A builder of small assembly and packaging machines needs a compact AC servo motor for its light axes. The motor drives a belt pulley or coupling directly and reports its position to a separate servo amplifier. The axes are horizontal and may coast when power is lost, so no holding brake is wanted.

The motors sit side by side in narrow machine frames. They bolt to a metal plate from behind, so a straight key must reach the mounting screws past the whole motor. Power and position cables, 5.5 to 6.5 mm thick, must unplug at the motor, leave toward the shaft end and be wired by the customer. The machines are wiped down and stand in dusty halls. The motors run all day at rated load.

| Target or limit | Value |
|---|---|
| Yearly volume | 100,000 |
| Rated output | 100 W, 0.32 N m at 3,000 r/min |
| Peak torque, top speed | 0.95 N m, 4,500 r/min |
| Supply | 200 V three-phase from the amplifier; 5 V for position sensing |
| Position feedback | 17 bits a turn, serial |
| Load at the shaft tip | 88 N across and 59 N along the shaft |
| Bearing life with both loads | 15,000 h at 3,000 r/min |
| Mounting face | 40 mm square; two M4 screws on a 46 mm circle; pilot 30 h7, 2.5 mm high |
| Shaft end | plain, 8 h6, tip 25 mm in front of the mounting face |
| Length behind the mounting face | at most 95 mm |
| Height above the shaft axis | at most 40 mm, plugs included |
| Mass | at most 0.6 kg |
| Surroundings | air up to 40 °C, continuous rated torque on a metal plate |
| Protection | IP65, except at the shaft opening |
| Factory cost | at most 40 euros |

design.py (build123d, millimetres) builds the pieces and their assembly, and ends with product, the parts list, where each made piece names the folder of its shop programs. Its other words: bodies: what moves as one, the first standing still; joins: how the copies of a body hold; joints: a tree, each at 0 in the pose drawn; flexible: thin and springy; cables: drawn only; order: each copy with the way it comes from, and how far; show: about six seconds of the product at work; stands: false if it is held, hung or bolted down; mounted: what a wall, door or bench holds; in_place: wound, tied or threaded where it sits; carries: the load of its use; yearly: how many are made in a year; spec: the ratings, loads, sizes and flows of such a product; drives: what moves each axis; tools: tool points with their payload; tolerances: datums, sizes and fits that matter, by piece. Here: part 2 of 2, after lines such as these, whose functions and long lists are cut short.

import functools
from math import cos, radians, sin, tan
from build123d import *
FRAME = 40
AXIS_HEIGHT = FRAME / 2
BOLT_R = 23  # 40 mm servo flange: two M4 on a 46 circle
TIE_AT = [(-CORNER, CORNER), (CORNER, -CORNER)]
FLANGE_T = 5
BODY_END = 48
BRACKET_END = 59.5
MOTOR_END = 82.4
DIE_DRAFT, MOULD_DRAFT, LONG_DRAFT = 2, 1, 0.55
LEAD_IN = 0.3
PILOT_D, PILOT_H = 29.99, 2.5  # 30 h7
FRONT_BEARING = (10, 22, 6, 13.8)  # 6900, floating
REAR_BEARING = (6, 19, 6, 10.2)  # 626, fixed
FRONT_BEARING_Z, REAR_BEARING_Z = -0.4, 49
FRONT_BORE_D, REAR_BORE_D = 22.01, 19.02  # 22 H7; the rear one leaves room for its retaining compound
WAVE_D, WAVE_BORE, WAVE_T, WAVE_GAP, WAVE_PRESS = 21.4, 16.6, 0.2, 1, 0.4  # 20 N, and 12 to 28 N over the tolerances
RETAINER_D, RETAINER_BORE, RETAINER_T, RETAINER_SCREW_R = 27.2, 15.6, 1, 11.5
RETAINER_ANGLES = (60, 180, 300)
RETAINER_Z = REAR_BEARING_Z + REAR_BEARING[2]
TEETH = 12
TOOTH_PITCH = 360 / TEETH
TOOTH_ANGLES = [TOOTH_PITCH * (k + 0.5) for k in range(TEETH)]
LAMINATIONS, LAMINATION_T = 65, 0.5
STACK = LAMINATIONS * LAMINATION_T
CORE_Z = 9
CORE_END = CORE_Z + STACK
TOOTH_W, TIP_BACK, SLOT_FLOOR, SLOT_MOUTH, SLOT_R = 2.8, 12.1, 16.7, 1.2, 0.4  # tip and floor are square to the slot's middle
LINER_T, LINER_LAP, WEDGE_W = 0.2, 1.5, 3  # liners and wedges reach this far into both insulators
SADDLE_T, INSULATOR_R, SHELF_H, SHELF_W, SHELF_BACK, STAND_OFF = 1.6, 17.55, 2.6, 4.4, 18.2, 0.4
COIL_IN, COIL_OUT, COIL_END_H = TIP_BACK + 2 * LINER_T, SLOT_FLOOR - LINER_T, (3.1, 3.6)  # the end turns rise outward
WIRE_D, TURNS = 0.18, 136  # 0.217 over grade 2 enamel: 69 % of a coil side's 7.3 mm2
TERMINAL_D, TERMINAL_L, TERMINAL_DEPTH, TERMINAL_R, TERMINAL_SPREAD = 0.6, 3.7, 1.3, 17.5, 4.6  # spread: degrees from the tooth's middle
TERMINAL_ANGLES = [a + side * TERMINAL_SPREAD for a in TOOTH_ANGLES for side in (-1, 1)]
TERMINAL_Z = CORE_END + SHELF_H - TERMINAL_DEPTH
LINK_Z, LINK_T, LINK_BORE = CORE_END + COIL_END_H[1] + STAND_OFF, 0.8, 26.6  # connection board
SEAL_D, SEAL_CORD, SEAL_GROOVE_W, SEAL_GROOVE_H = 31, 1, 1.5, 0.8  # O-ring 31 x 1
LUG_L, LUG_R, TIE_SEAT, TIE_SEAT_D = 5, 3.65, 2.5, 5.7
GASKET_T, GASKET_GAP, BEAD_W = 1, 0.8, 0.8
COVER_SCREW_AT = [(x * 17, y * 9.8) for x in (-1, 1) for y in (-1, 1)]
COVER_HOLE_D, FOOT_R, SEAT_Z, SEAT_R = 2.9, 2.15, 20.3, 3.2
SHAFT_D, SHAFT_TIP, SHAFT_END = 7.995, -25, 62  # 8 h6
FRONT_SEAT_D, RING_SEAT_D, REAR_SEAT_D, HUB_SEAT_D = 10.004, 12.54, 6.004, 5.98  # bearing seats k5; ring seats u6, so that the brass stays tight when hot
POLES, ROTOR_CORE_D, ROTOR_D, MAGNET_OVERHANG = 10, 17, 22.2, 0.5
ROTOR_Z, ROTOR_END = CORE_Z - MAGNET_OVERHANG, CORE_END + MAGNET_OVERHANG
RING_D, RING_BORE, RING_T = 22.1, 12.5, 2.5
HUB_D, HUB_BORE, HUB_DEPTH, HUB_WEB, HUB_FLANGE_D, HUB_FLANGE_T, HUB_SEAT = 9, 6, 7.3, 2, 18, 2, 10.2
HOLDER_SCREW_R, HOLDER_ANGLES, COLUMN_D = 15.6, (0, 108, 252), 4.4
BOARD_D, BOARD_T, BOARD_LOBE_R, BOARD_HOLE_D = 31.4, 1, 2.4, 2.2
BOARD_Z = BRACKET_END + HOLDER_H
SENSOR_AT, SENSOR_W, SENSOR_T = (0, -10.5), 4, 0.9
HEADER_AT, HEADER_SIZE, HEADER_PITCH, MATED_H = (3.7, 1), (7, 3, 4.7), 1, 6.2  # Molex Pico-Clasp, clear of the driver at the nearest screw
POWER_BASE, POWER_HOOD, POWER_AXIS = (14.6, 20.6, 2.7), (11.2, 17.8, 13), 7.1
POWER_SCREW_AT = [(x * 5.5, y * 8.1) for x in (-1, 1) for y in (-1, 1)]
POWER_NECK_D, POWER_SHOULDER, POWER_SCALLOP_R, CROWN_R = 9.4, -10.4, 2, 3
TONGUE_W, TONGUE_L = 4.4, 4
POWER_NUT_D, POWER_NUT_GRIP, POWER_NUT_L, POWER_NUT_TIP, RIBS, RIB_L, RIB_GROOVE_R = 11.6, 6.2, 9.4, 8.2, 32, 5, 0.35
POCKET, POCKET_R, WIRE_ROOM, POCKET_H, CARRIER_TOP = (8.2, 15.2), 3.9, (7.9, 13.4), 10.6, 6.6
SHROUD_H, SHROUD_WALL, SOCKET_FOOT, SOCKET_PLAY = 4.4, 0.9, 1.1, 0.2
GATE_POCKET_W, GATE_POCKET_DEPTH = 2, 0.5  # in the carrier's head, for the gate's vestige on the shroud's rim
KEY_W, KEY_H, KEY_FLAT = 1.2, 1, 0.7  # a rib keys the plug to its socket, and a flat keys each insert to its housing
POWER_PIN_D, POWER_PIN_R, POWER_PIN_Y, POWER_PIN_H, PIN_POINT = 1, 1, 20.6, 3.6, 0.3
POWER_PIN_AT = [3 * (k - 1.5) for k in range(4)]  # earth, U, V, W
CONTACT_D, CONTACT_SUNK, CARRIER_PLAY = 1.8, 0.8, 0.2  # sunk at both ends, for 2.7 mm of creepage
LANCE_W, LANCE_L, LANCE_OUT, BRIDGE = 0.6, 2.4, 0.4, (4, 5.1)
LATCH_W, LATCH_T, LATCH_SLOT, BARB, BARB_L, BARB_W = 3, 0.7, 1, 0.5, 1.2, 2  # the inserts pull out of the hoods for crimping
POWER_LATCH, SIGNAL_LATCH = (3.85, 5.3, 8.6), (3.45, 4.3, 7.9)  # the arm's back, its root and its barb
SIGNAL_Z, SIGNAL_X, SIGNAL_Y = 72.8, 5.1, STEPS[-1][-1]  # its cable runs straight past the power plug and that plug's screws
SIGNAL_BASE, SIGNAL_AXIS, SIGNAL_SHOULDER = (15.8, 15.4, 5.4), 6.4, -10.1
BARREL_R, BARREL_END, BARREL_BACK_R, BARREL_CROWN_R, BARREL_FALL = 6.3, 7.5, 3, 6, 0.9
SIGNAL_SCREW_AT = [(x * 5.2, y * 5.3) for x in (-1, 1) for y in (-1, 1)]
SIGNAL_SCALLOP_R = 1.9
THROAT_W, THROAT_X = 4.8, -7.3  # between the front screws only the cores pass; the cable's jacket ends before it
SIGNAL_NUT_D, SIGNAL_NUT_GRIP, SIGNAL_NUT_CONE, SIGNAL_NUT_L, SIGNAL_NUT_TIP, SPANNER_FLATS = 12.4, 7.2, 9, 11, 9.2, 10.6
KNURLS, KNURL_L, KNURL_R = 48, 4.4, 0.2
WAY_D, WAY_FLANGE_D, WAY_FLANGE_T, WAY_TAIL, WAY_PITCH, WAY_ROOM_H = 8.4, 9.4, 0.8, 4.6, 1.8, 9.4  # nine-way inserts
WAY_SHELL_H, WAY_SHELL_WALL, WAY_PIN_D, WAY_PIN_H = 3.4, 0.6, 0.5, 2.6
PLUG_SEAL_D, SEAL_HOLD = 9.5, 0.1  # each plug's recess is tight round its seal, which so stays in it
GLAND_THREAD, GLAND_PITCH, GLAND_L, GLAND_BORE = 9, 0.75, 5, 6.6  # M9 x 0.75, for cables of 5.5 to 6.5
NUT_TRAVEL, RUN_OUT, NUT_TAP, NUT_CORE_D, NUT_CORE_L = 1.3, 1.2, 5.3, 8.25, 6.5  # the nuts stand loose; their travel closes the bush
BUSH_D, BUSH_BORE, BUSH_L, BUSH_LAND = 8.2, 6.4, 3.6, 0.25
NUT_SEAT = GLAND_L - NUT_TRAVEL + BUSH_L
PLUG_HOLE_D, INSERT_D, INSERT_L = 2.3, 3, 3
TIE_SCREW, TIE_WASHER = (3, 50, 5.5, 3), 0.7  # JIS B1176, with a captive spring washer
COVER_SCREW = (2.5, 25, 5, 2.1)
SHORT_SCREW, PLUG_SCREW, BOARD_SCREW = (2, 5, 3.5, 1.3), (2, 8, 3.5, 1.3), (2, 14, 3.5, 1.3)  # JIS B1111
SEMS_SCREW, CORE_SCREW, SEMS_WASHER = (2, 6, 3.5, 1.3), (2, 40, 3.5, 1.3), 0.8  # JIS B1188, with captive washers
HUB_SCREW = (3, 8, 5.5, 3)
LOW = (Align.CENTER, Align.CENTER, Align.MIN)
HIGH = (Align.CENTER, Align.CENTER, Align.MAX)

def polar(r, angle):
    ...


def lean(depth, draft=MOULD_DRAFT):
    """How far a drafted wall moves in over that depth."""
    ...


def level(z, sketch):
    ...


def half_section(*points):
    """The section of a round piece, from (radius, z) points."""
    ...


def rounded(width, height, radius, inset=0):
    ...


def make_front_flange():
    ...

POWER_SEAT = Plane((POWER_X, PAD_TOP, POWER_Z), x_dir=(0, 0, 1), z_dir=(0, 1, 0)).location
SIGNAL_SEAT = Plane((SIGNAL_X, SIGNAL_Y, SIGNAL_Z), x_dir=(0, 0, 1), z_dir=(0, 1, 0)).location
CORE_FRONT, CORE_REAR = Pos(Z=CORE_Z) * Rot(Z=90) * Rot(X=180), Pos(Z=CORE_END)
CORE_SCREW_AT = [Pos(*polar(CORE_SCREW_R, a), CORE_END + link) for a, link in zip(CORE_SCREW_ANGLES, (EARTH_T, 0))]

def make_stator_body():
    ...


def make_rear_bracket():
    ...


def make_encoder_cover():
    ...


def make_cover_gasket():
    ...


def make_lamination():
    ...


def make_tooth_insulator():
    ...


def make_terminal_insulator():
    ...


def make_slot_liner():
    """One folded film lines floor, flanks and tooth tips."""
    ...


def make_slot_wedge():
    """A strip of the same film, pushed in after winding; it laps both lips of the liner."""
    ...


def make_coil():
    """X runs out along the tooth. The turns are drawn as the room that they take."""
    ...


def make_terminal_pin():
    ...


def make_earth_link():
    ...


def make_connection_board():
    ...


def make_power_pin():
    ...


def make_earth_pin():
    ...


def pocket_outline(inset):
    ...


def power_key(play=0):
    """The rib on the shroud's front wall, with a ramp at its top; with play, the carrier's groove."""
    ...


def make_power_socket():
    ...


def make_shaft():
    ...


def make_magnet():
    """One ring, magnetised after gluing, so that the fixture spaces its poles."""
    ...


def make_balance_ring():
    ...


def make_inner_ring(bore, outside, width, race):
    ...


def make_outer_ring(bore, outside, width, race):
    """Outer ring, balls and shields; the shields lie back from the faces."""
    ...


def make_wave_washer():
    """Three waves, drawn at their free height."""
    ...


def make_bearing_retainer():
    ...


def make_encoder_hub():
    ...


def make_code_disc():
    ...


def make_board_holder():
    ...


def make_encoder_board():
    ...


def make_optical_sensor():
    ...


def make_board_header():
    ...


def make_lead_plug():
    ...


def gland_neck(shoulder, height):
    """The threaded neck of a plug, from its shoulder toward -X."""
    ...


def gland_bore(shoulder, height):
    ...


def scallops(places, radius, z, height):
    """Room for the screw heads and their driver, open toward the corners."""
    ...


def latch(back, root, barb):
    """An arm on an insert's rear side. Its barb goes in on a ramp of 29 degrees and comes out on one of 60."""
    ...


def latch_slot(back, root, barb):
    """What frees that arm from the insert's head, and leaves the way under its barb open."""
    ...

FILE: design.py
def catch(back, root, barb):
    """The barb's pocket in a hood's rear wall, in line with the gland's bore."""
    floor, top = back + BARB + 0.1, barb + BARB_L + 0.05
    with BuildPart() as pocket:
        extrude(half_section((0, barb - 0.05), (back, barb - 0.05), (floor, barb + BARB * tan(radians(30))), (floor, top), (0, top)), BARB_W / 2 + 0.15, both=True)
    return pocket.part


def head_outline(inset):
    """The carrier's head and its place in the hood, with a flat at the earth's end."""
    with BuildSketch() as outline:
        add(pocket_outline(inset))
        with Locations((0, KEY_FLAT + inset - POCKET[1] / 2)):
            Rectangle(POCKET[0], 2 * KEY_FLAT, align=(Align.CENTER, Align.MAX), mode=Mode.SUBTRACT)
    return outline.sketch


def power_room():
    head = SHROUD_H + CARRIER_PLAY
    with BuildPart() as room:
        extrude(pocket_outline(0), head, taper=MOULD_DRAFT / 2)
        extrude(level(head, head_outline(lean(head, MOULD_DRAFT / 2))), CARRIER_TOP - head)
        extrude(level(CARRIER_TOP, rounded(*WIRE_ROOM, POCKET_R - 0.5)), POCKET_H - CARRIER_TOP, taper=MOULD_DRAFT / 2)
        extrude(pocket_outline(SEAL_HOLD - SOCKET_PLAY - GASKET_T), GASKET_GAP)
    return room.part


def make_power_hood():
    length, width, height = POWER_HOOD
    with BuildPart() as hood:
        with BuildSketch():
            Rectangle(length, width)
        extrude(amount=height, taper=LONG_DRAFT)
        fillet([e for e in hood.edges().group_by(Axis.Z)[-1] if e.center().X > -1], CROWN_R)
        add(scallops(POWER_SCREW_AT, POWER_SCALLOP_R, 0, height), mode=Mode.SUBTRACT)
        extrude(rounded(*POWER_BASE[:2], 1), POWER_BASE[2], taper=MOULD_DRAFT)
        # Neck, with a stiffening tongue on top
        with Locations(Plane((0, 0, POWER_AXIS), z_dir=(-1, 0, 0))):
            Cone(POWER_NECK_D / 2 + lean(-POWER_SHOULDER), POWER_NECK_D / 2, -POWER_SHOULDER, align=LOW)
        with BuildSketch(Plane((0.3 - length / 2, 0, height), x_dir=(0, 1, 0), z_dir=(-1, 0, 0))):
            Rectangle(TONGUE_W, 2.5, align=(Align.CENTER, Align.MIN))
        extrude(amount=TONGUE_L + 0.3, taper=MOULD_DRAFT)
        add(gland_neck(POWER_SHOULDER, POWER_AXIS))
        add(power_room(), mode=Mode.SUBTRACT)
        add(catch(*POWER_LATCH), mode=Mode.SUBTRACT)
        add(gland_bore(POWER_SHOULDER, POWER_AXIS), mode=Mode.SUBTRACT)
        with Locations(*POWER_SCREW_AT):
            Cylinder(PLUG_HOLE_D / 2, POWER_BASE[2], align=LOW, mode=Mode.SUBTRACT)
    return hood.part


def cord_ring(outline, cord):
    path = outline.wire()
    with BuildPart() as cord_part:
        with BuildSketch(Plane(path @ 0, z_dir=path % 0)):
            Circle(cord / 2)
        sweep(path=path)
    return cord_part.part


def make_power_gasket():
    """A round cord, moulded to the shape of the socket."""
    return cord_ring(pocket_outline(-SOCKET_PLAY - GASKET_T / 2), GASKET_T)


def make_contact_carrier():
    nose, head = SOCKET_PLAY + SHROUD_WALL + CARRIER_PLAY, SHROUD_H + CARRIER_PLAY
    window, tip = (CONTACT_D + 2 * LANCE_OUT + 0.2, LANCE_W + 0.3, CARRIER_TOP), nose + lean(SHROUD_H)
    with BuildPart() as carrier:
        loft([level(CARRIER_PLAY, pocket_outline(tip + LEAD_IN)), level(CARRIER_PLAY + 2 * LEAD_IN, pocket_outline(tip)), level(head, pocket_outline(nose))], ruled=True)
        add(power_key(CARRIER_PLAY), mode=Mode.SUBTRACT)
        extrude(level(head, head_outline(CARRIER_PLAY / 2 + lean(head, MOULD_DRAFT / 2))), CARRIER_TOP - head)
        with Locations((-POCKET[0] / 2, 0, head)):
            Box(nose, GATE_POCKET_W, GATE_POCKET_DEPTH, align=(Align.MIN, Align.CENTER, Align.MIN), mode=Mode.SUBTRACT)
        add(latch_slot(*POWER_LATCH), mode=Mode.SUBTRACT)
        add(latch(*POWER_LATCH))
        with Locations(*[(0, y) for y in POWER_PIN_AT]):
            with Locations(Pos(Z=CARRIER_PLAY) * Rot(X=180)):
                CounterSinkHole((CONTACT_D + 0.1) / 2, CONTACT_D / 2 + 0.2, CARRIER_TOP, 60)
            for z, align in zip(BRIDGE, (HIGH, LOW)):
                with Locations((0, 0, z)):
                    Box(*window, align=align, mode=Mode.SUBTRACT)
    return carrier.part


def make_crimp_contact():
    """Two tabs stop on the carrier's bridges, and two lances spring out under them. A flared mouth gathers the pin."""
    r, mouth = CONTACT_D / 2, CARRIER_PLAY + CONTACT_SUNK
    root, tip = BRIDGE[0] - LANCE_L, BRIDGE[0] - 0.15
    with BuildPart() as contact:
        with Locations((0, 0, mouth)):
            Cylinder(r, CARRIER_TOP - CONTACT_SUNK - mouth, align=LOW)
        with Locations((0, 0, BRIDGE[1])):
            Box(CONTACT_D + 2 * LANCE_OUT, LANCE_W, 0.5, align=LOW)
        for side in (-1, 1):
            lance = half_section(*[(side * x, z) for x, z in ((r - 0.2, root), (r - 0.05, root), (r + LANCE_OUT, tip), (r + LANCE_OUT - 0.15, tip))][::side])
            extrude(lance, LANCE_W / 2, both=True)
        with Locations(Pos(Z=mouth) * Rot(X=180)):
            CounterSinkHole(POWER_PIN_D / 2, r - 0.05, CARRIER_TOP, 70)
    return contact.part


def way_outline(inset):
    """The section of the nine-way connector: round, with a flat at the rear that keys socket, cover, insert and hood to each other."""
    with BuildSketch() as outline:
        Circle(WAY_D / 2 - inset)
        with Locations((WAY_D / 2 - KEY_FLAT - inset, 0)):
            Rectangle(WAY_D, WAY_D, align=(Align.MIN, Align.CENTER), mode=Mode.SUBTRACT)
    return outline.sketch


def signal_room():
    head = SIGNAL_BASE[2]
    with BuildPart() as room:
        extrude(way_outline(-0.05 - lean(head)), head, taper=MOULD_DRAFT)
        with BuildSketch(Plane.XY.offset(head)):
            add(way_outline(-0.05))
            Circle(WAY_D / 2 - 0.3, mode=Mode.INTERSECT)
        extrude(amount=WAY_ROOM_H - head, taper=MOULD_DRAFT / 2)
        Cylinder(PLUG_SEAL_D / 2 + SEAL_CORD - SEAL_HOLD, GASKET_GAP, align=LOW)
    return room.part


def signal_bore():
    """The gland's bore narrows to two flats, which keep a wall toward the front screws' scallops."""
    half = THROAT_W / 2
    with BuildPart() as bore:
        add(gland_bore(SIGNAL_SHOULDER, SIGNAL_AXIS))
        with BuildSketch():
            Polygon((THROAT_X, half), (0, half - lean(-THROAT_X)), (0, GLAND_BORE), (THROAT_X, GLAND_BORE), align=None)
            mirror(about=Plane.XZ)
        extrude(amount=2 * BARREL_R, dir=(0, 0, 1), mode=Mode.SUBTRACT)
    return bore.part


def make_signal_hood():
    length, width, height = SIGNAL_BASE
    top = SIGNAL_AXIS + BARREL_R + 0.1
    with BuildPart() as hood:
        # Barrel with a round back
        with BuildSketch(Plane.XY.offset(SIGNAL_AXIS)) as half:
            Polygon((SIGNAL_SHOULDER, 0), (BARREL_END, 0), (BARREL_END, BARREL_R), (-length / 2, BARREL_R), (SIGNAL_SHOULDER, BARREL_R - 0.1), align=None)
            fillet(half.vertices().group_by(Axis.X)[-1].sort_by(Axis.Y)[-1], BARREL_BACK_R)
        revolve(axis=Axis((0, 0, SIGNAL_AXIS), (1, 0, 0)))
        loft([level(z, rounded(2 * BARREL_END, 2 * BARREL_R, BARREL_BACK_R, -0.02 - lean(SIGNAL_AXIS - z))) for z in (1, SIGNAL_AXIS)], ruled=True)
        # Its crown falls away toward the back
        with BuildSketch(Plane.XZ) as side:
            Polygon((SIGNAL_SHOULDER, 0), (BARREL_END + 0.2, 0), (BARREL_END + 0.2, top - BARREL_FALL), (SIGNAL_SHOULDER, top), align=None)
            fillet(side.vertices().group_by(Axis.X)[-1].sort_by(Axis.Y)[-1], BARREL_CROWN_R)
        extrude(amount=width, both=True, mode=Mode.INTERSECT)
        add(scallops(SIGNAL_SCREW_AT, SIGNAL_SCALLOP_R, height, 2 * BARREL_R), mode=Mode.SUBTRACT)
        with BuildPart(mode=Mode.PRIVATE) as base:
            extrude(rounded(length, width, 2), height, taper=MOULD_DRAFT)
            fillet(base.edges().group_by(Axis.Z)[-1], 0.4)
        add(base.part)
        add(gland_neck(SIGNAL_SHOULDER, SIGNAL_AXIS))
        add(signal_room(), mode=Mode.SUBTRACT)
        add(catch(*SIGNAL_LATCH), mode=Mode.SUBTRACT)
        add(signal_bore(), mode=Mode.SUBTRACT)
        with Locations(*SIGNAL_SCREW_AT):
            Cylinder(PLUG_HOLE_D / 2, height, align=LOW, mode=Mode.SUBTRACT)
    return hood.part


def nut_section(*outside):
    """Z runs from the nut's rim toward the cable; the cone inside presses the bush."""
    mouth, major, core, length = GLAND_THREAD / 2 + 0.15, GLAND_THREAD / 2, NUT_CORE_D / 2, outside[-1][1]
    return half_section((mouth + LEAD_IN, 0), *outside, (GLAND_BORE / 2 + 0.1, length), (GLAND_BORE / 2, NUT_SEAT), (core, NUT_CORE_L), (core, NUT_TAP),
                        (major, NUT_TAP), (major, RUN_OUT), (mouth, RUN_OUT), (mouth, LEAD_IN))


def grip_grooves(r, count, radius, length):
    """Grooves round a nut, from its rim up to its widest place."""
    with BuildPart() as grooves:
        with PolarLocations(r, count, 180 / count), Locations(Pos(Z=length) * Rot(Y=MOULD_DRAFT)):
            Cylinder(radius, length + 1, align=HIGH)
    return grooves.part


def make_power_nut():
    r = POWER_NUT_D / 2
    with BuildPart() as nut:
        revolve(nut_section((r - lean(RIB_L), 0), (r, RIB_L + 0.1), (r - 0.05, POWER_NUT_GRIP), (POWER_NUT_TIP / 2 + 0.15, POWER_NUT_L - 0.3), (POWER_NUT_TIP / 2 - 0.2, POWER_NUT_L)))
        add(grip_grooves(r, RIBS, RIB_GROOVE_R, RIB_L), mode=Mode.SUBTRACT)
    return nut.part


def make_signal_nut():
    r, tip = SIGNAL_NUT_D / 2, SIGNAL_NUT_TIP / 2
    with BuildPart() as nut:
        revolve(nut_section((r - lean(KNURL_L) - LEAD_IN, 0), (r - lean(KNURL_L), LEAD_IN), (r, KNURL_L + 0.1), (r - 0.05, SIGNAL_NUT_GRIP), (tip + 0.2, SIGNAL_NUT_CONE), (tip, SIGNAL_NUT_L)))
        add(grip_grooves(r + KNURL_R / 3, KNURLS, KNURL_R, KNURL_L), mode=Mode.SUBTRACT)
        with Locations((0, 0, SIGNAL_NUT_GRIP - 1.2)), PolarLocations(SPANNER_FLATS / 2, 6):
            Box(2, SIGNAL_NUT_D / 2, SIGNAL_NUT_CONE, align=(Align.MIN, Align.CENTER, Align.MIN), mode=Mode.SUBTRACT)
    return nut.part


def make_gland_bush():
    """Drawn free. On the thickest cable it still enters the nut's thread, and the nut's travel closes it on the thinnest."""
    nose = NUT_SEAT - NUT_CORE_L
    with BuildPart() as bush:
        revolve(half_section((BUSH_BORE / 2, 0), (BUSH_D / 2, 0), (BUSH_D / 2, BUSH_L - nose + 0.1), (BUSH_BORE / 2 + BUSH_LAND, BUSH_L), (BUSH_BORE / 2, BUSH_L)))
    return bush.part


def make_signal_socket():
    """Nine pointed pins in a keyed, flanged shell, with solder cups below."""
    with BuildPart() as socket:
        extrude(way_outline(0), -WAY_TAIL)
        Cylinder(WAY_FLANGE_D / 2, WAY_FLANGE_T, align=HIGH)
        extrude(way_outline(0.1), WAY_SHELL_H)
        loft([level(z, way_outline(0.1 + WAY_SHELL_WALL - flare)) for z, flare in ((0, 0), (WAY_SHELL_H - LEAD_IN, 0), (WAY_SHELL_H, LEAD_IN))], ruled=True, mode=Mode.SUBTRACT)
        with BuildPart(mode=Mode.PRIVATE) as pin:
            Cylinder(WAY_PIN_D / 2, WAY_PIN_H, align=LOW)
            chamfer(pin.edges().sort_by(Axis.Z)[-1], WAY_PIN_D / 3)
        with GridLocations(WAY_PITCH, WAY_PITCH, 3, 3):
            add(pin.part)
    return socket.part


def make_signal_insert():
    """Nine socket contacts in their keyed insulator."""
    nose, head = 0.2 + WAY_SHELL_WALL, WAY_SHELL_H + CARRIER_PLAY
    with BuildPart() as insert:
        loft([level(z, way_outline(nose + lead)) for z, lead in ((CARRIER_PLAY, LEAD_IN), (CARRIER_PLAY + LEAD_IN, 0), (head, 0))], ruled=True)
        extrude(level(head, way_outline(0)), SIGNAL_BASE[2] - head)
        add(latch_slot(*SIGNAL_LATCH), mode=Mode.SUBTRACT)
        add(latch(*SIGNAL_LATCH))
        with Locations(Pos(Z=CARRIER_PLAY) * Rot(X=180)), GridLocations(WAY_PITCH, WAY_PITCH, 3, 3):
            CounterSinkHole(WAY_PIN_D / 2, WAY_PIN_D, SIGNAL_BASE[2], 70)
    return insert.part


# ======== Standard parts


def make_screw(thread, length, head_d, head_h, socket=False):
    with BuildPart() as screw:
        Cylinder(head_d / 2, head_h, align=LOW)
        fillet(screw.edges().sort_by(Axis.Z)[-1], head_h * (0.1 if socket else 0.55))
        Cylinder(thread / 2, length, align=HIGH)
        chamfer(screw.edges().sort_by(Axis.Z)[0], 0.12 * thread)
        with BuildSketch(Plane.XY.offset(head_h)):
            if socket:
                RegularPolygon(1.25, 6, major_radius=False)
            else:
                Rectangle(0.55 * head_d, 0.2 * thread)
                Rectangle(0.2 * thread, 0.55 * head_d)
        extrude(amount=-0.6 * head_h, mode=Mode.SUBTRACT)
    return screw.part


def make_sems_screw(size, washer, rim=0.1, socket=False):
    """With captive washers, drawn tightened; the origin lies under them."""
    with BuildPart() as screw:
        with Locations((0, 0, washer)):
            add(make_screw(*size, socket))
        Cylinder(size[2] / 2 + rim, washer - 0.15, align=LOW)
    return screw.part


def make_insert():
    with BuildPart() as insert:
        Cylinder(INSERT_D / 2, INSERT_L, align=HIGH)
        Hole(1)
    return insert.part


def make_o_ring(bore, cord):
    with BuildPart() as o_ring:
        Torus((bore + cord) / 2, cord / 2)
    return o_ring.part


# ======== Assembly

MOTOR = Plane((0, 0, AXIS_HEIGHT), x_dir=(0, 1, 0), z_dir=(1, 0, 0)).location
POWER, SIGNAL = MOTOR * POWER_SEAT, MOTOR * SIGNAL_SEAT
POWER_GLAND = POWER * Pos(POWER_SHOULDER - NUT_TRAVEL, 0, POWER_AXIS) * Rot(Y=-90)
SIGNAL_GLAND = SIGNAL * Pos(SIGNAL_SHOULDER - NUT_TRAVEL, 0, SIGNAL_AXIS) * Rot(Y=-90)


def at(z, xy=(0, 0), angle=0):
    return MOTOR * Pos(*xy, z) * Rot(Z=angle)


if __name__ == "__main__":
    lamination, liner, wedge, coil, terminal = make_lamination(), make_slot_liner(), make_slot_wedge(), make_coil(), make_terminal_pin()
    power_pin, contact, insert, bush, balance_ring = make_power_pin(), make_crimp_contact(), make_insert(), make_gland_bush(), make_balance_ring()
    cover_screw, short_screw, plug_screw, board_screw = (make_screw(*s) for s in (COVER_SCREW, SHORT_SCREW, PLUG_SCREW, BOARD_SCREW))
    tie_screw = make_sems_screw(TIE_SCREW, TIE_WASHER, rim=0, socket=True)
    sems_screw, core_screw = (make_sems_screw(s, SEMS_WASHER) for s in (SEMS_SCREW, CORE_SCREW))
    middle, under_tips = CORE_Z + STACK / 2, Plane.YZ.offset(TIP_BACK + LINER_T).location
    assembly = Compound(children=[
        at(0) * make_front_flange(),  # Front flange-1
        at(0) * make_stator_body(),  # Stator body-1
        at(BODY_END) * make_rear_bracket(),  # Rear bracket-1
        at(BODY_END + SEAL_GROOVE_H / 2) * make_o_ring(SEAL_D, SEAL_CORD),  # Bracket seal-1
        *[at(BODY_END + TIE_SEAT, xy) * tie_screw for xy in TIE_AT],  # Tie screw
        *[at(CORE_Z + k * LAMINATION_T) * lamination for k in range(LAMINATIONS)],  # Lamination
        MOTOR * CORE_FRONT * make_tooth_insulator(),  # Tooth insulator-1
        MOTOR * CORE_REAR * make_terminal_insulator(),  # Terminal insulator-1
        *[at(middle, angle=k * TOOTH_PITCH) * liner for k in range(TEETH)],  # Slot liner
        *[at(middle, angle=k * TOOTH_PITCH) * under_tips * wedge for k in range(TEETH)],  # Slot wedge
        *[at(middle, angle=a) * coil for a in TOOTH_ANGLES],  # Coil
        *[at(TERMINAL_Z, polar(TERMINAL_R, a)) * terminal for a in TERMINAL_ANGLES],  # Terminal pin
        at(CORE_END) * make_earth_link(),  # Earth link-1
        *[MOTOR * place * core_screw for place in CORE_SCREW_AT],  # Core screw
        at(LINK_Z) * make_connection_board(),  # Connection board-1
        POWER * make_power_socket(),  # Power socket-1
        POWER * Pos(0, POWER_PIN_AT[0]) * make_earth_pin(),  # Earth pin-1
        *[POWER * Pos(0, y) * power_pin for y in POWER_PIN_AT[1:]],  # Power pin
        *[POWER * Pos(x, y) * insert for x, y in POWER_SCREW_AT],  # Thread insert
        at(0) * make_shaft(),  # Shaft-1
        at(ROTOR_Z) * make_magnet(),  # Magnet-1
        *[at(z) * balance_ring for z in (ROTOR_Z - RING_T, ROTOR_END)],  # Balance ring
        at(FRONT_BEARING_Z) * make_inner_ring(*FRONT_BEARING),  # Front inner ring-1
        at(FRONT_BEARING_Z) * make_outer_ring(*FRONT_BEARING),  # Front outer ring-1
        at(FRONT_BEARING_Z - WAVE_GAP / 2) * make_wave_washer(),  # Wave washer-1
        at(REAR_BEARING_Z) * make_inner_ring(*REAR_BEARING),  # Rear inner ring-1
        at(REAR_BEARING_Z) * make_outer_ring(*REAR_BEARING),  # Rear outer ring-1
        at(RETAINER_Z) * make_bearing_retainer(),  # Bearing retainer-1
        *[at(RETAINER_Z + RETAINER_T, polar(RETAINER_SCREW_R, a)) * short_screw for a in RETAINER_ANGLES],  # Retainer screw
        at(RETAINER_Z) * make_encoder_hub(),  # Encoder hub-1
        at(RETAINER_Z + HUB_SEAT) * make_code_disc(),  # Code disc-1
        at(RETAINER_Z + HUB_DEPTH + HUB_WEB) * make_screw(*HUB_SCREW, socket=True),  # Hub screw-1
        at(BRACKET_END) * make_board_holder(),  # Board holder-1
        at(BOARD_Z) * make_encoder_board(),  # Encoder board-1
        at(BOARD_Z, SENSOR_AT) * make_optical_sensor(),  # Optical sensor-1
        at(BOARD_Z + BOARD_T, HEADER_AT) * make_board_header(),  # Board header-1
        at(BOARD_Z + BOARD_T, HEADER_AT) * make_lead_plug(),  # Lead plug-1
        *[at(BOARD_Z + BOARD_T, polar(HOLDER_SCREW_R, a)) * board_screw for a in HOLDER_ANGLES],  # Board screw
        at(BRACKET_END) * make_cover_gasket(),  # Cover gasket-1
        at(BRACKET_END) * make_encoder_cover(),  # Encoder cover-1
        *[at(BRACKET_END + SEAT_Z, xy) * cover_screw for xy in COVER_SCREW_AT],  # Cover screw

        *[SIGNAL * Pos(x, y) * insert for x, y in SIGNAL_SCREW_AT],  # Thread insert
        SIGNAL * make_signal_socket(),  # Encoder socket-1
        POWER * make_power_hood(),  # Power hood-1
        POWER * Pos(Z=GASKET_GAP / 2) * make_power_gasket(),  # Power gasket-1
        POWER * make_contact_carrier(),  # Contact carrier-1
        *[POWER * Pos(0, y) * contact for y in POWER_PIN_AT],  # Crimp contact
        POWER_GLAND * make_power_nut(),  # Power gland nut-1
        *[POWER * Pos(x, y, POWER_BASE[2]) * sems_screw for x, y in POWER_SCREW_AT],  # Power plug screw
        SIGNAL * make_signal_hood(),  # Encoder hood-1
        SIGNAL * Pos(Z=GASKET_GAP / 2) * make_o_ring(PLUG_SEAL_D, SEAL_CORD),  # Plug seal-1
        SIGNAL * make_signal_insert(),  # Encoder plug insert-1
        SIGNAL_GLAND * make_signal_nut(),  # Encoder gland nut-1
        *[SIGNAL * Pos(x, y, SIGNAL_BASE[2]) * plug_screw for x, y in SIGNAL_SCREW_AT],  # Encoder plug screw
        *[gland * Pos(Z=GLAND_L - NUT_TRAVEL) * bush for gland in (POWER_GLAND, SIGNAL_GLAND)],  # Gland bush
    ])


def copies(name, last, first=1, step=1):
    return [f"{name}-{k}" for k in range(first, last + 1, step)]


def point(x, y, z):
    """A point of the motor's frame in the product's."""
    return [z, x, y + AXIS_HEIGHT]


def thread(d, pitch, start, end, male=False):
    return {"male": male, "d": d, "pitch": pitch, "from": list(start), "to": list(end)}


def small_screw(size, finish):
    return {"bought": f"JIS B1111 pan head screw M2x{size[1]} with locking patch", "material": "steel", "finish": finish, "threads": [thread(2, 0.4, (0, 0, 0), (0, 0, -size[1]), True)]}


def sems(name, size, washer, pitch, finish):
    return {"bought": f"{name} M{size[0]}x{size[1]}", "material": "steel", "finish": finish, "threads": [thread(size[0], pitch, (0, 0, 0), (0, 0, washer - size[1]), True)]}


def made(folder, material, finish, **more):
    return {"folder": folder, "material": material, "finish": finish, **more}


def limits(drawn, z, least, most):
    """The limits of a round face of that drawn diameter, at z along the shaft."""
    return {"at": [drawn / 2, 0, z], "size": [round(least - drawn, 3), round(most - drawn, 3)]}


def coil_lead(tooth, side):
    """From the coil's end turn to its terminal pin."""
    turned = lambda u, v: tuple(Vector(u, v).rotate(Axis.Z, tooth))[:2]
    u, v = polar(TERMINAL_R, side * TERMINAL_SPREAD)
    z, out = CORE_END + (SHELF_H + COIL_END_H[1]) / 2, [0, *polar(1, tooth)]
    return {"d": WIRE_D, "finish": "copper", "through": [["stator", point(*turned(COIL_OUT - 0.3, v), z), out], ["stator", point(*turned(u, v), z), out]]}


def encoder_lead(k, colour):
    """From the plug on the board to a solder cup of the socket, in a loop that lets the cover come off by 40 mm."""
    bend, loop_r = 3, 7 + (k - 2) * HEADER_PITCH
    x, y, top = HEADER_AT[0] + (k - 2) * HEADER_PITCH, HEADER_AT[1], BOARD_Z + BOARD_T + MATED_H
    cup = SIGNAL_X + (1, 1, 0, -1, -1)[k] * WAY_PITCH, SIGNAL_Y - WAY_TAIL, SIGNAL_Z + (0, 1, 1, 1, 0)[k] * WAY_PITCH
    way = [((x, y, top), REAR), ((x, y - bend, top + bend), DOWN), ((x - loop_r, y - bend - loop_r, top + bend), [0, -1, 0]),
           ((x - 2 * loop_r, y - bend, top + bend), UP), (cup, UP)]
    return {"d": 0.8, "finish": f"{colour} plastic", "through": [["stator", point(*place), heading] for place, heading in way]}


FRONT, REAR, UP, DOWN = [-1, 0, 0], [1, 0, 0], [0, 0, 1], [0, 0, -1]
BLACK = "#202226 plastic"
LAST_LAMINATION = f"Lamination-{LAMINATIONS}"
SOCKET_PINS = ["Earth pin-1", *copies("Power pin", 3)]
MOULDED_IN = ["Front flange-1", *copies("Lamination", LAMINATIONS), "Tooth insulator-1", "Terminal insulator-1", *copies("Coil", TEETH), *copies("Terminal pin", 2 * TEETH),
              "Earth link-1", *copies("Core screw", 2), "Connection board-1", "Power socket-1", *SOCKET_PINS, *copies("Thread insert", 4)]
neck_thread = lambda shoulder, height: [thread(GLAND_THREAD, GLAND_PITCH, (shoulder - RUN_OUT, 0, height), (shoulder - GLAND_L, 0, height), True)]
nut_thread = [thread(GLAND_THREAD, GLAND_PITCH, (0, 0, RUN_OUT), (0, 0, NUT_TAP))]
put = lambda names, way, travel: {"put": names, "from": way, "travel": travel}

product = {
    "name": "AC servo motor, 40 mm frame, 100 W",
    "yearly": 100000,
    "pieces": {
        "Front flange": made("front_flange", "aluminium A380", "aluminium"),
        "Rear bracket": made("rear_bracket", "aluminium A380", "aluminium"),
        "Stator body": made("stator_body", "bakelite", "#2a2b2e plastic"),
        "Lamination": made("lamination", "electrical steel M400-50A", "steel"),
        "Tooth insulator": made("tooth_insulator", "PBT-GF30 V0", "#e6dfc8 plastic"),
        "Terminal insulator": made("terminal_insulator", "PBT-GF30 V0", "#e6dfc8 plastic"),
        "Slot liner": made("slot_liner", "PET", "white plastic"),
        "Slot wedge": made("slot_wedge", "PET", "white plastic"),
        "Coil": {"bought": f"enamelled copper winding wire {WIRE_D} mm, grade 2, class 155, {TURNS} turns (motor coil, 2.4 A peak a phase)", "material": "copper", "finish": "copper", "grams": 2.7},
        "Terminal pin": made("terminal_pin", "brass C260", "tin"),
        "Earth pin": made("earth_pin", "brass C260", "gold"),
        "Earth link": made("earth_link", "copper", "tin"),
        "Connection board": made("connection_board", "FR4", "green plastic"),
        "Power socket": made("power_socket", "PBT-GF30 V0", BLACK),
        "Power pin": made("power_pin", "brass C260", "gold"),
        "Shaft": made("shaft", "steel C45", "steel"),
        "Magnet": {"bought": f"NdFeB rotor magnet, radially oriented ring N42SH for {POLES} poles, 22.2 x 17.1 x 33.5, ground, epoxy coated", "material": "neodymium", "finish": "dark grey paint", "grams": 40},
        "Balance ring": made("balance_ring", "brass C260", "brass"),
        "Front inner ring": {"bought": "BEARING 6900"},
        "Front outer ring": {"bought": "BEARING 6900"},
        "Rear inner ring": {"bought": "BEARING 626"},
        "Rear outer ring": {"bought": "BEARING 626"},
        "Wave washer": {"bought": "wave spring washer for a 22 mm bearing, 21.4 x 16.6 x 0.2, 1.8 high", "material": "spring steel", "finish": "blackened steel", "flexible": True},
        "Bearing retainer": made("bearing_retainer", "steel DC01", "zinc steel"),
        "Encoder hub": made("encoder_hub", "free-cutting steel 11SMnPb30", "nickel"),  # steel grows with heat much as the shaft and the glass do
        "Code disc": {"bought": "chromed glass code disc 25 x 10 x 1, 512 lines, index and three 10-pole commutation tracks", "material": "glass", "finish": "chrome", "grams": 1},
        "Board holder": made("board_holder", "PBT-GF30 V0", BLACK),
        "Encoder board": made("encoder_board", "FR4", "green plastic"),
        "Optical sensor": {"bought": "reflective optical encoder sensor with LED; sine, cosine, index and three pole outputs, QFN 4 x 4, 3.3 V 20 mA, 105 C", "material": "plastic", "finish": BLACK, "grams": 0.05},
        "Board header": {"bought": "Molex Pico-Clasp header 501331-0507, 5-way, 1 A, 105 C", "material": "PA6", "finish": "#e6dfc8 plastic", "grams": 0.1},
        "Lead plug": {"bought": "Molex Pico-Clasp plug 501330-0500, 5-way, keyed, 1 A, 105 C", "material": "PBT", "finish": "white plastic", "grams": 0.1},
        "Encoder cover": made("encoder_cover", "PBT-GF30 V0", BLACK),
        "Cover gasket": made("cover_gasket", "rubber NBR", "black rubber"),
        "Encoder socket": {"bought": "9-way panel socket insert with solder cups, keyed by a flat, 1 A", "material": "PBT", "finish": BLACK, "grams": 0.8},
        "Power hood": made("power_hood", "PBT-GF30 V0", "#1c1f28 plastic", threads=neck_thread(POWER_SHOULDER, POWER_AXIS)),
        "Power gasket": made("power_gasket", "rubber NBR", "black rubber"),
        "Contact carrier": made("contact_carrier", "PA6 V0", BLACK),
        "Crimp contact": {"bought": "crimp socket contact with lances, for a 1 mm pin, 250 V 3 A", "material": "phosphor bronze", "finish": "gold", "grams": 0.07},
        "Power gland nut": made("power_gland_nut", "PA6 V0", BLACK, threads=nut_thread),
        "Encoder hood": made("encoder_hood", "PBT-GF30 V0", BLACK, threads=neck_thread(SIGNAL_SHOULDER, SIGNAL_AXIS)),
        "Encoder plug insert": {"bought": "9-way plug insert with crimp contacts and latch, keyed by a flat, 1 A", "material": "PBT", "finish": BLACK, "grams": 0.6},
        "Encoder gland nut": made("encoder_gland_nut", "PA6 V0", BLACK, threads=nut_thread),
        "Gland bush": made("gland_bush", "rubber NBR", "black rubber"),
        "Bracket seal": {"bought": f"ORING {SEAL_D}x{SEAL_CORD}"},
        "Plug seal": {"bought": f"ORING {PLUG_SEAL_D}x{SEAL_CORD}"},
        "Thread insert": {"bought": f"INSERT M2x{INSERT_L}"},
        "Tie screw": sems("JIS B1176 hexagon socket head screw with captive spring washer", TIE_SCREW, TIE_WASHER, 0.5, "zinc steel"),
        "Core screw": sems("JIS B1188 pan head screw with captive spring and toothed washers", CORE_SCREW, SEMS_WASHER, 0.4, "zinc steel"),
        "Cover screw": {"bought": f"ISO7045 M2.5x{COVER_SCREW[1]}"},
        "Hub screw": {"bought": f"ISO4762 M3x{HUB_SCREW[1]}"},
        "Retainer screw": small_screw(SHORT_SCREW, "zinc steel"),
        "Board screw": small_screw(BOARD_SCREW, "zinc steel"),
        "Power plug screw": sems("JIS B1188 pan head screw with captive washers", SEMS_SCREW, SEMS_WASHER, 0.4, "brass"),
        "Encoder plug screw": small_screw(PLUG_SCREW, "nickel"),
    },
    "bodies": {
        "stator": ["Front flange-1"],
        "rotor": ["Shaft-1", "Magnet-1", *copies("Balance ring", 2), "Front inner ring-1", "Rear inner ring-1", "Encoder hub-1", "Code disc-1", "Hub screw-1"],
    },
    "joints": [{"name": "shaft", "type": "hinge", "on": "stator", "moves": "rotor", "at": point(0, 0, 0), "axis": REAR}],
    "joins": [
        *[[f"Lamination-{k}", f"Lamination-{k + 1}", "glue"] for k in range(1, LAMINATIONS)],  # bonding varnish
        ["Tooth insulator-1", "Lamination-1", "press"], ["Terminal insulator-1", LAST_LAMINATION, "press"],
        *[[coil, under, "tie"] for coil, liner in zip(copies("Coil", TEETH), copies("Slot liner", TEETH)) for under in (liner, "Tooth insulator-1", "Terminal insulator-1")],  # wound tight over them
        *[[wedge, liner, "glue"] for wedge, liner in zip(copies("Slot wedge", TEETH), copies("Slot liner", TEETH))],  # by the body's resin, which fills the slots
        *[[pin, "Terminal insulator-1", "press"] for pin in copies("Terminal pin", 2 * TEETH)],
        *[[pin, "Connection board-1", "solder"] for pin in [*copies("Terminal pin", 2 * TEETH), *copies("Power pin", 3)]],
        ["Earth pin-1", "Earth link-1", "solder"],
        *[[pin, "Power socket-1", "glue"] for pin in SOCKET_PINS],  # which also keeps the resin out of the socket
        *[["Stator body-1", inside, "overmould"] for inside in MOULDED_IN],
        *[[seated, "Shaft-1", "press"] for seated in [*copies("Balance ring", 2), "Front inner ring-1", "Rear inner ring-1"]],
        # Elastic one-part silicone adhesive, low in volatiles, addition-cured at 120 C before magnetising. No rigid glue: the warm core would split the ring.
        *[["Magnet-1", beside, "glue"] for beside in ["Shaft-1", *copies("Balance ring", 2)]],
        ["Rear outer ring-1", "Rear bracket-1", "glue"],  # retaining compound, against creep and end play; the retainer is the stop
        ["Hub screw-1", "Shaft-1", "glue"],  # thread locker that a key undoes, as on the cover screws
        *[[screw, "Rear bracket-1", "glue"] for screw in copies("Cover screw", 4)],
        ["Code disc-1", "Encoder hub-1", "glue"],
        ["Optical sensor-1", "Encoder board-1", "solder"], ["Board header-1", "Encoder board-1", "solder"],
        ["Lead plug-1", "Board header-1", "press"],  # the plug's own friction lock, which a hand undoes
        *[[insert, "Encoder cover-1", "press"] for insert in copies("Thread insert", 8, 5)],  # knurled and set with heat
        ["Encoder socket-1", "Encoder cover-1", "glue"],
        ["Contact carrier-1", "Power hood-1", "snap"], ["Encoder plug insert-1", "Encoder hood-1", "snap"],
        *[[contact, "Contact carrier-1", "snap"] for contact in copies("Crimp contact", 4)],
    ],
    "drives": [{"joint": "shaft", "by": ["Coil-1", "Magnet-1"], "rated": 0.32, "peak": 0.95, "speed": 4500 * 6, "brake": False}],
    "tools": [{"on": "Shaft-1", "at": point(0, 0, SHAFT_TIP), "payload_kg": 9}],  # the rated 88 N across the shaft
    # Supply rails; both come from the servo amplifier, which also holds the fuses, the overload trip and the stop circuit:
    #   U, V, W, 200 V three-phase, 0.8 A (2.4 A peak): power plug > power pins > connection board > terminal pins > coil leads > coils, in two parallel stars
    #   Protective earth: power plug > earth pin > earth link > earth screw, which clamps link, core and flange metal to metal > tie screws on spring washers > rear bracket
    #   5 V, 0.1 A, ground, the RS-485 pair and the shield: encoder plug > socket > five 28 AWG leads (105 C) > lead plug > encoder board > optical sensor
    # The two 6 mm cables from the amplifier, and their cores inside the plugs, are left out
    "cables": [*[coil_lead(tooth, side) for tooth in TOOTH_ANGLES for side in (-1, 1)],
               *[encoder_lead(k, colour) for k, colour in enumerate(("red", "black", "blue", "white", "green"))]],
    "order": [
        {"put": ["Lamination-1"]},
        *[put([lamination], REAR, 5) for lamination in copies("Lamination", LAMINATIONS, 2)],
        put(["Tooth insulator-1"], FRONT, 10),
        put(copies("Slot liner", TEETH), REAR, 40),
        put(["Terminal insulator-1"], REAR, 10),
        put(copies("Terminal pin", 2 * TEETH), REAR, 10),
        *[{"put": [coil], "in_place": "wound"} for coil in copies("Coil", TEETH)],
        put(copies("Slot wedge", TEETH), REAR, 45),
        put(["Front flange-1"], FRONT, 10),  # the mandrel holds its bearing bore true to the core while the two screws are tightened
        put(["Earth link-1"], REAR, 10),
        put(copies("Core screw", 2), REAR, 50),
        put(["Connection board-1"], REAR, 10),
        {"group": "power socket", "steps": [{"put": ["Power socket-1"]}, put(SOCKET_PINS, DOWN, 10)]},
        put(["@power socket"], FRONT, 10),
        # Bond and insulation are tested. The body is then moulded round all this, and its four inserts stand in the same mould
        put(["Stator body-1"], REAR, 50),
        put(copies("Thread insert", 4), UP, 10),
        put(["Wave washer-1"], REAR, 55),
        {"group": "rotor", "steps": [
            {"put": ["Shaft-1"]}, put(["Balance ring-1"], FRONT, 40), put(["Magnet-1"], REAR, 60), put(["Balance ring-2"], REAR, 25),
            put(["Front inner ring-1", "Front outer ring-1"], FRONT, 35)]},
        put(["@rotor"], REAR, 80),  # magnetised, and balanced by drilling its brass rings, before it goes in
        {"group": "bracket", "steps": [
            {"put": ["Rear bracket-1"]}, put(["Bracket seal-1"], FRONT, 10), put(["Rear inner ring-1", "Rear outer ring-1"], REAR, 15),
            put(["Bearing retainer-1"], REAR, 10), put(copies("Retainer screw", 3), REAR, 15)]},
        put(["@bracket"], REAR, 20),
        put(copies("Tie screw", 2), REAR, 65),
        put(["Board holder-1"], REAR, 10),
        put(["Encoder hub-1"], REAR, 20),
        put(["Hub screw-1"], REAR, 15),
        put(["Code disc-1"], REAR, 10),  # centred on the turning shaft before its glue sets; its angle to the poles is stored on the board
        {"group": "encoder board", "steps": [{"put": ["Encoder board-1"]}, put(["Optical sensor-1"], FRONT, 5), put(["Board header-1"], REAR, 5)]},
        put(["@encoder board"], REAR, 10),
        put(copies("Board screw", 3), REAR, 20),
        put(["Cover gasket-1"], REAR, 20),
        put(["Lead plug-1"], REAR, 10),
        {"group": "cover", "steps": [{"put": ["Encoder cover-1"]}, put(copies("Thread insert", 8, 5), UP, 10), put(["Encoder socket-1"], UP, 10)]},
        put(["@cover"], REAR, 25),
        put(copies("Cover screw", 4), REAR, 30),
        {"group": "power plug", "steps": [
            {"put": ["Contact carrier-1"]}, put(copies("Crimp contact", 4), UP, 10), put(["Power hood-1"], UP, 15), put(["Power gasket-1"], DOWN, 5),
            put(["Gland bush-1"], FRONT, 5), put(["Power gland nut-1"], FRONT, 10)]},
        put(["@power plug"], UP, 15),
        put(copies("Power plug screw", 4), UP, 20),
        {"group": "encoder plug", "steps": [
            {"put": ["Encoder hood-1"]}, put(["Encoder plug insert-1", "Plug seal-1"], DOWN, 10), put(["Gland bush-2"], FRONT, 5), put(["Encoder gland nut-1"], FRONT, 10)]},
        put(["@encoder plug"], UP, 15),
        put(copies("Encoder plug screw", 4), UP, 20),
    ],
    "show": [{"move": {"shaft": 90}, "seconds": 0.8}, {"move": {"shaft": 270}, "seconds": 1}, {"move": {"shaft": 1440}, "seconds": 2.2}, {"move": {"shaft": 0}, "seconds": 2}],
    "tolerances": {
        "Front flange": {"features": [limits(FRONT_BORE_D, FLANGE_T / 2, 22, 22.021), limits(PILOT_D, -PILOT_H / 2, 29.979, 30)]},  # 22 H7, 30 h7
        "Shaft": {"features": [limits(FRONT_SEAT_D, FLANGE_T / 2, 10.001, 10.007), limits(REAR_SEAT_D, REAR_BEARING_Z + REAR_BEARING[2] / 2, 6.001, 6.006),  # 10 k5, 6 k5
                               *[limits(RING_SEAT_D, z, 12.533, 12.544) for z in (ROTOR_Z - RING_T / 2, ROTOR_END + RING_T / 2)],  # 12.5 u6
                               limits(SHAFT_D, SHAFT_TIP / 2, 7.991, 8)]},  # 8 h6
    },
    "stands": False,
    "mounted": ["Front flange-1"],
    "carries": [{"on": ["Shaft-1"], "newtons": 88}],
    "spec": {
        "size": [MOTOR_END - SHAFT_TIP, FRAME, None], "grams": 540, "volts": 200, "watts": 100, "ip": 65,
        "mates": [["Front flange-1", f"PCD {2 * BOLT_R}"]],
        "loads": [{"on": "Shaft-1", "newtons": 88, "way": DOWN, "at": point(0, 0, SHAFT_TIP)}, {"on": "Shaft-1", "newtons": 59, "way": REAR, "at": point(0, 0, SHAFT_TIP)},
                  {"joint": "shaft", "newton_metres": 0.95}],
    },
}
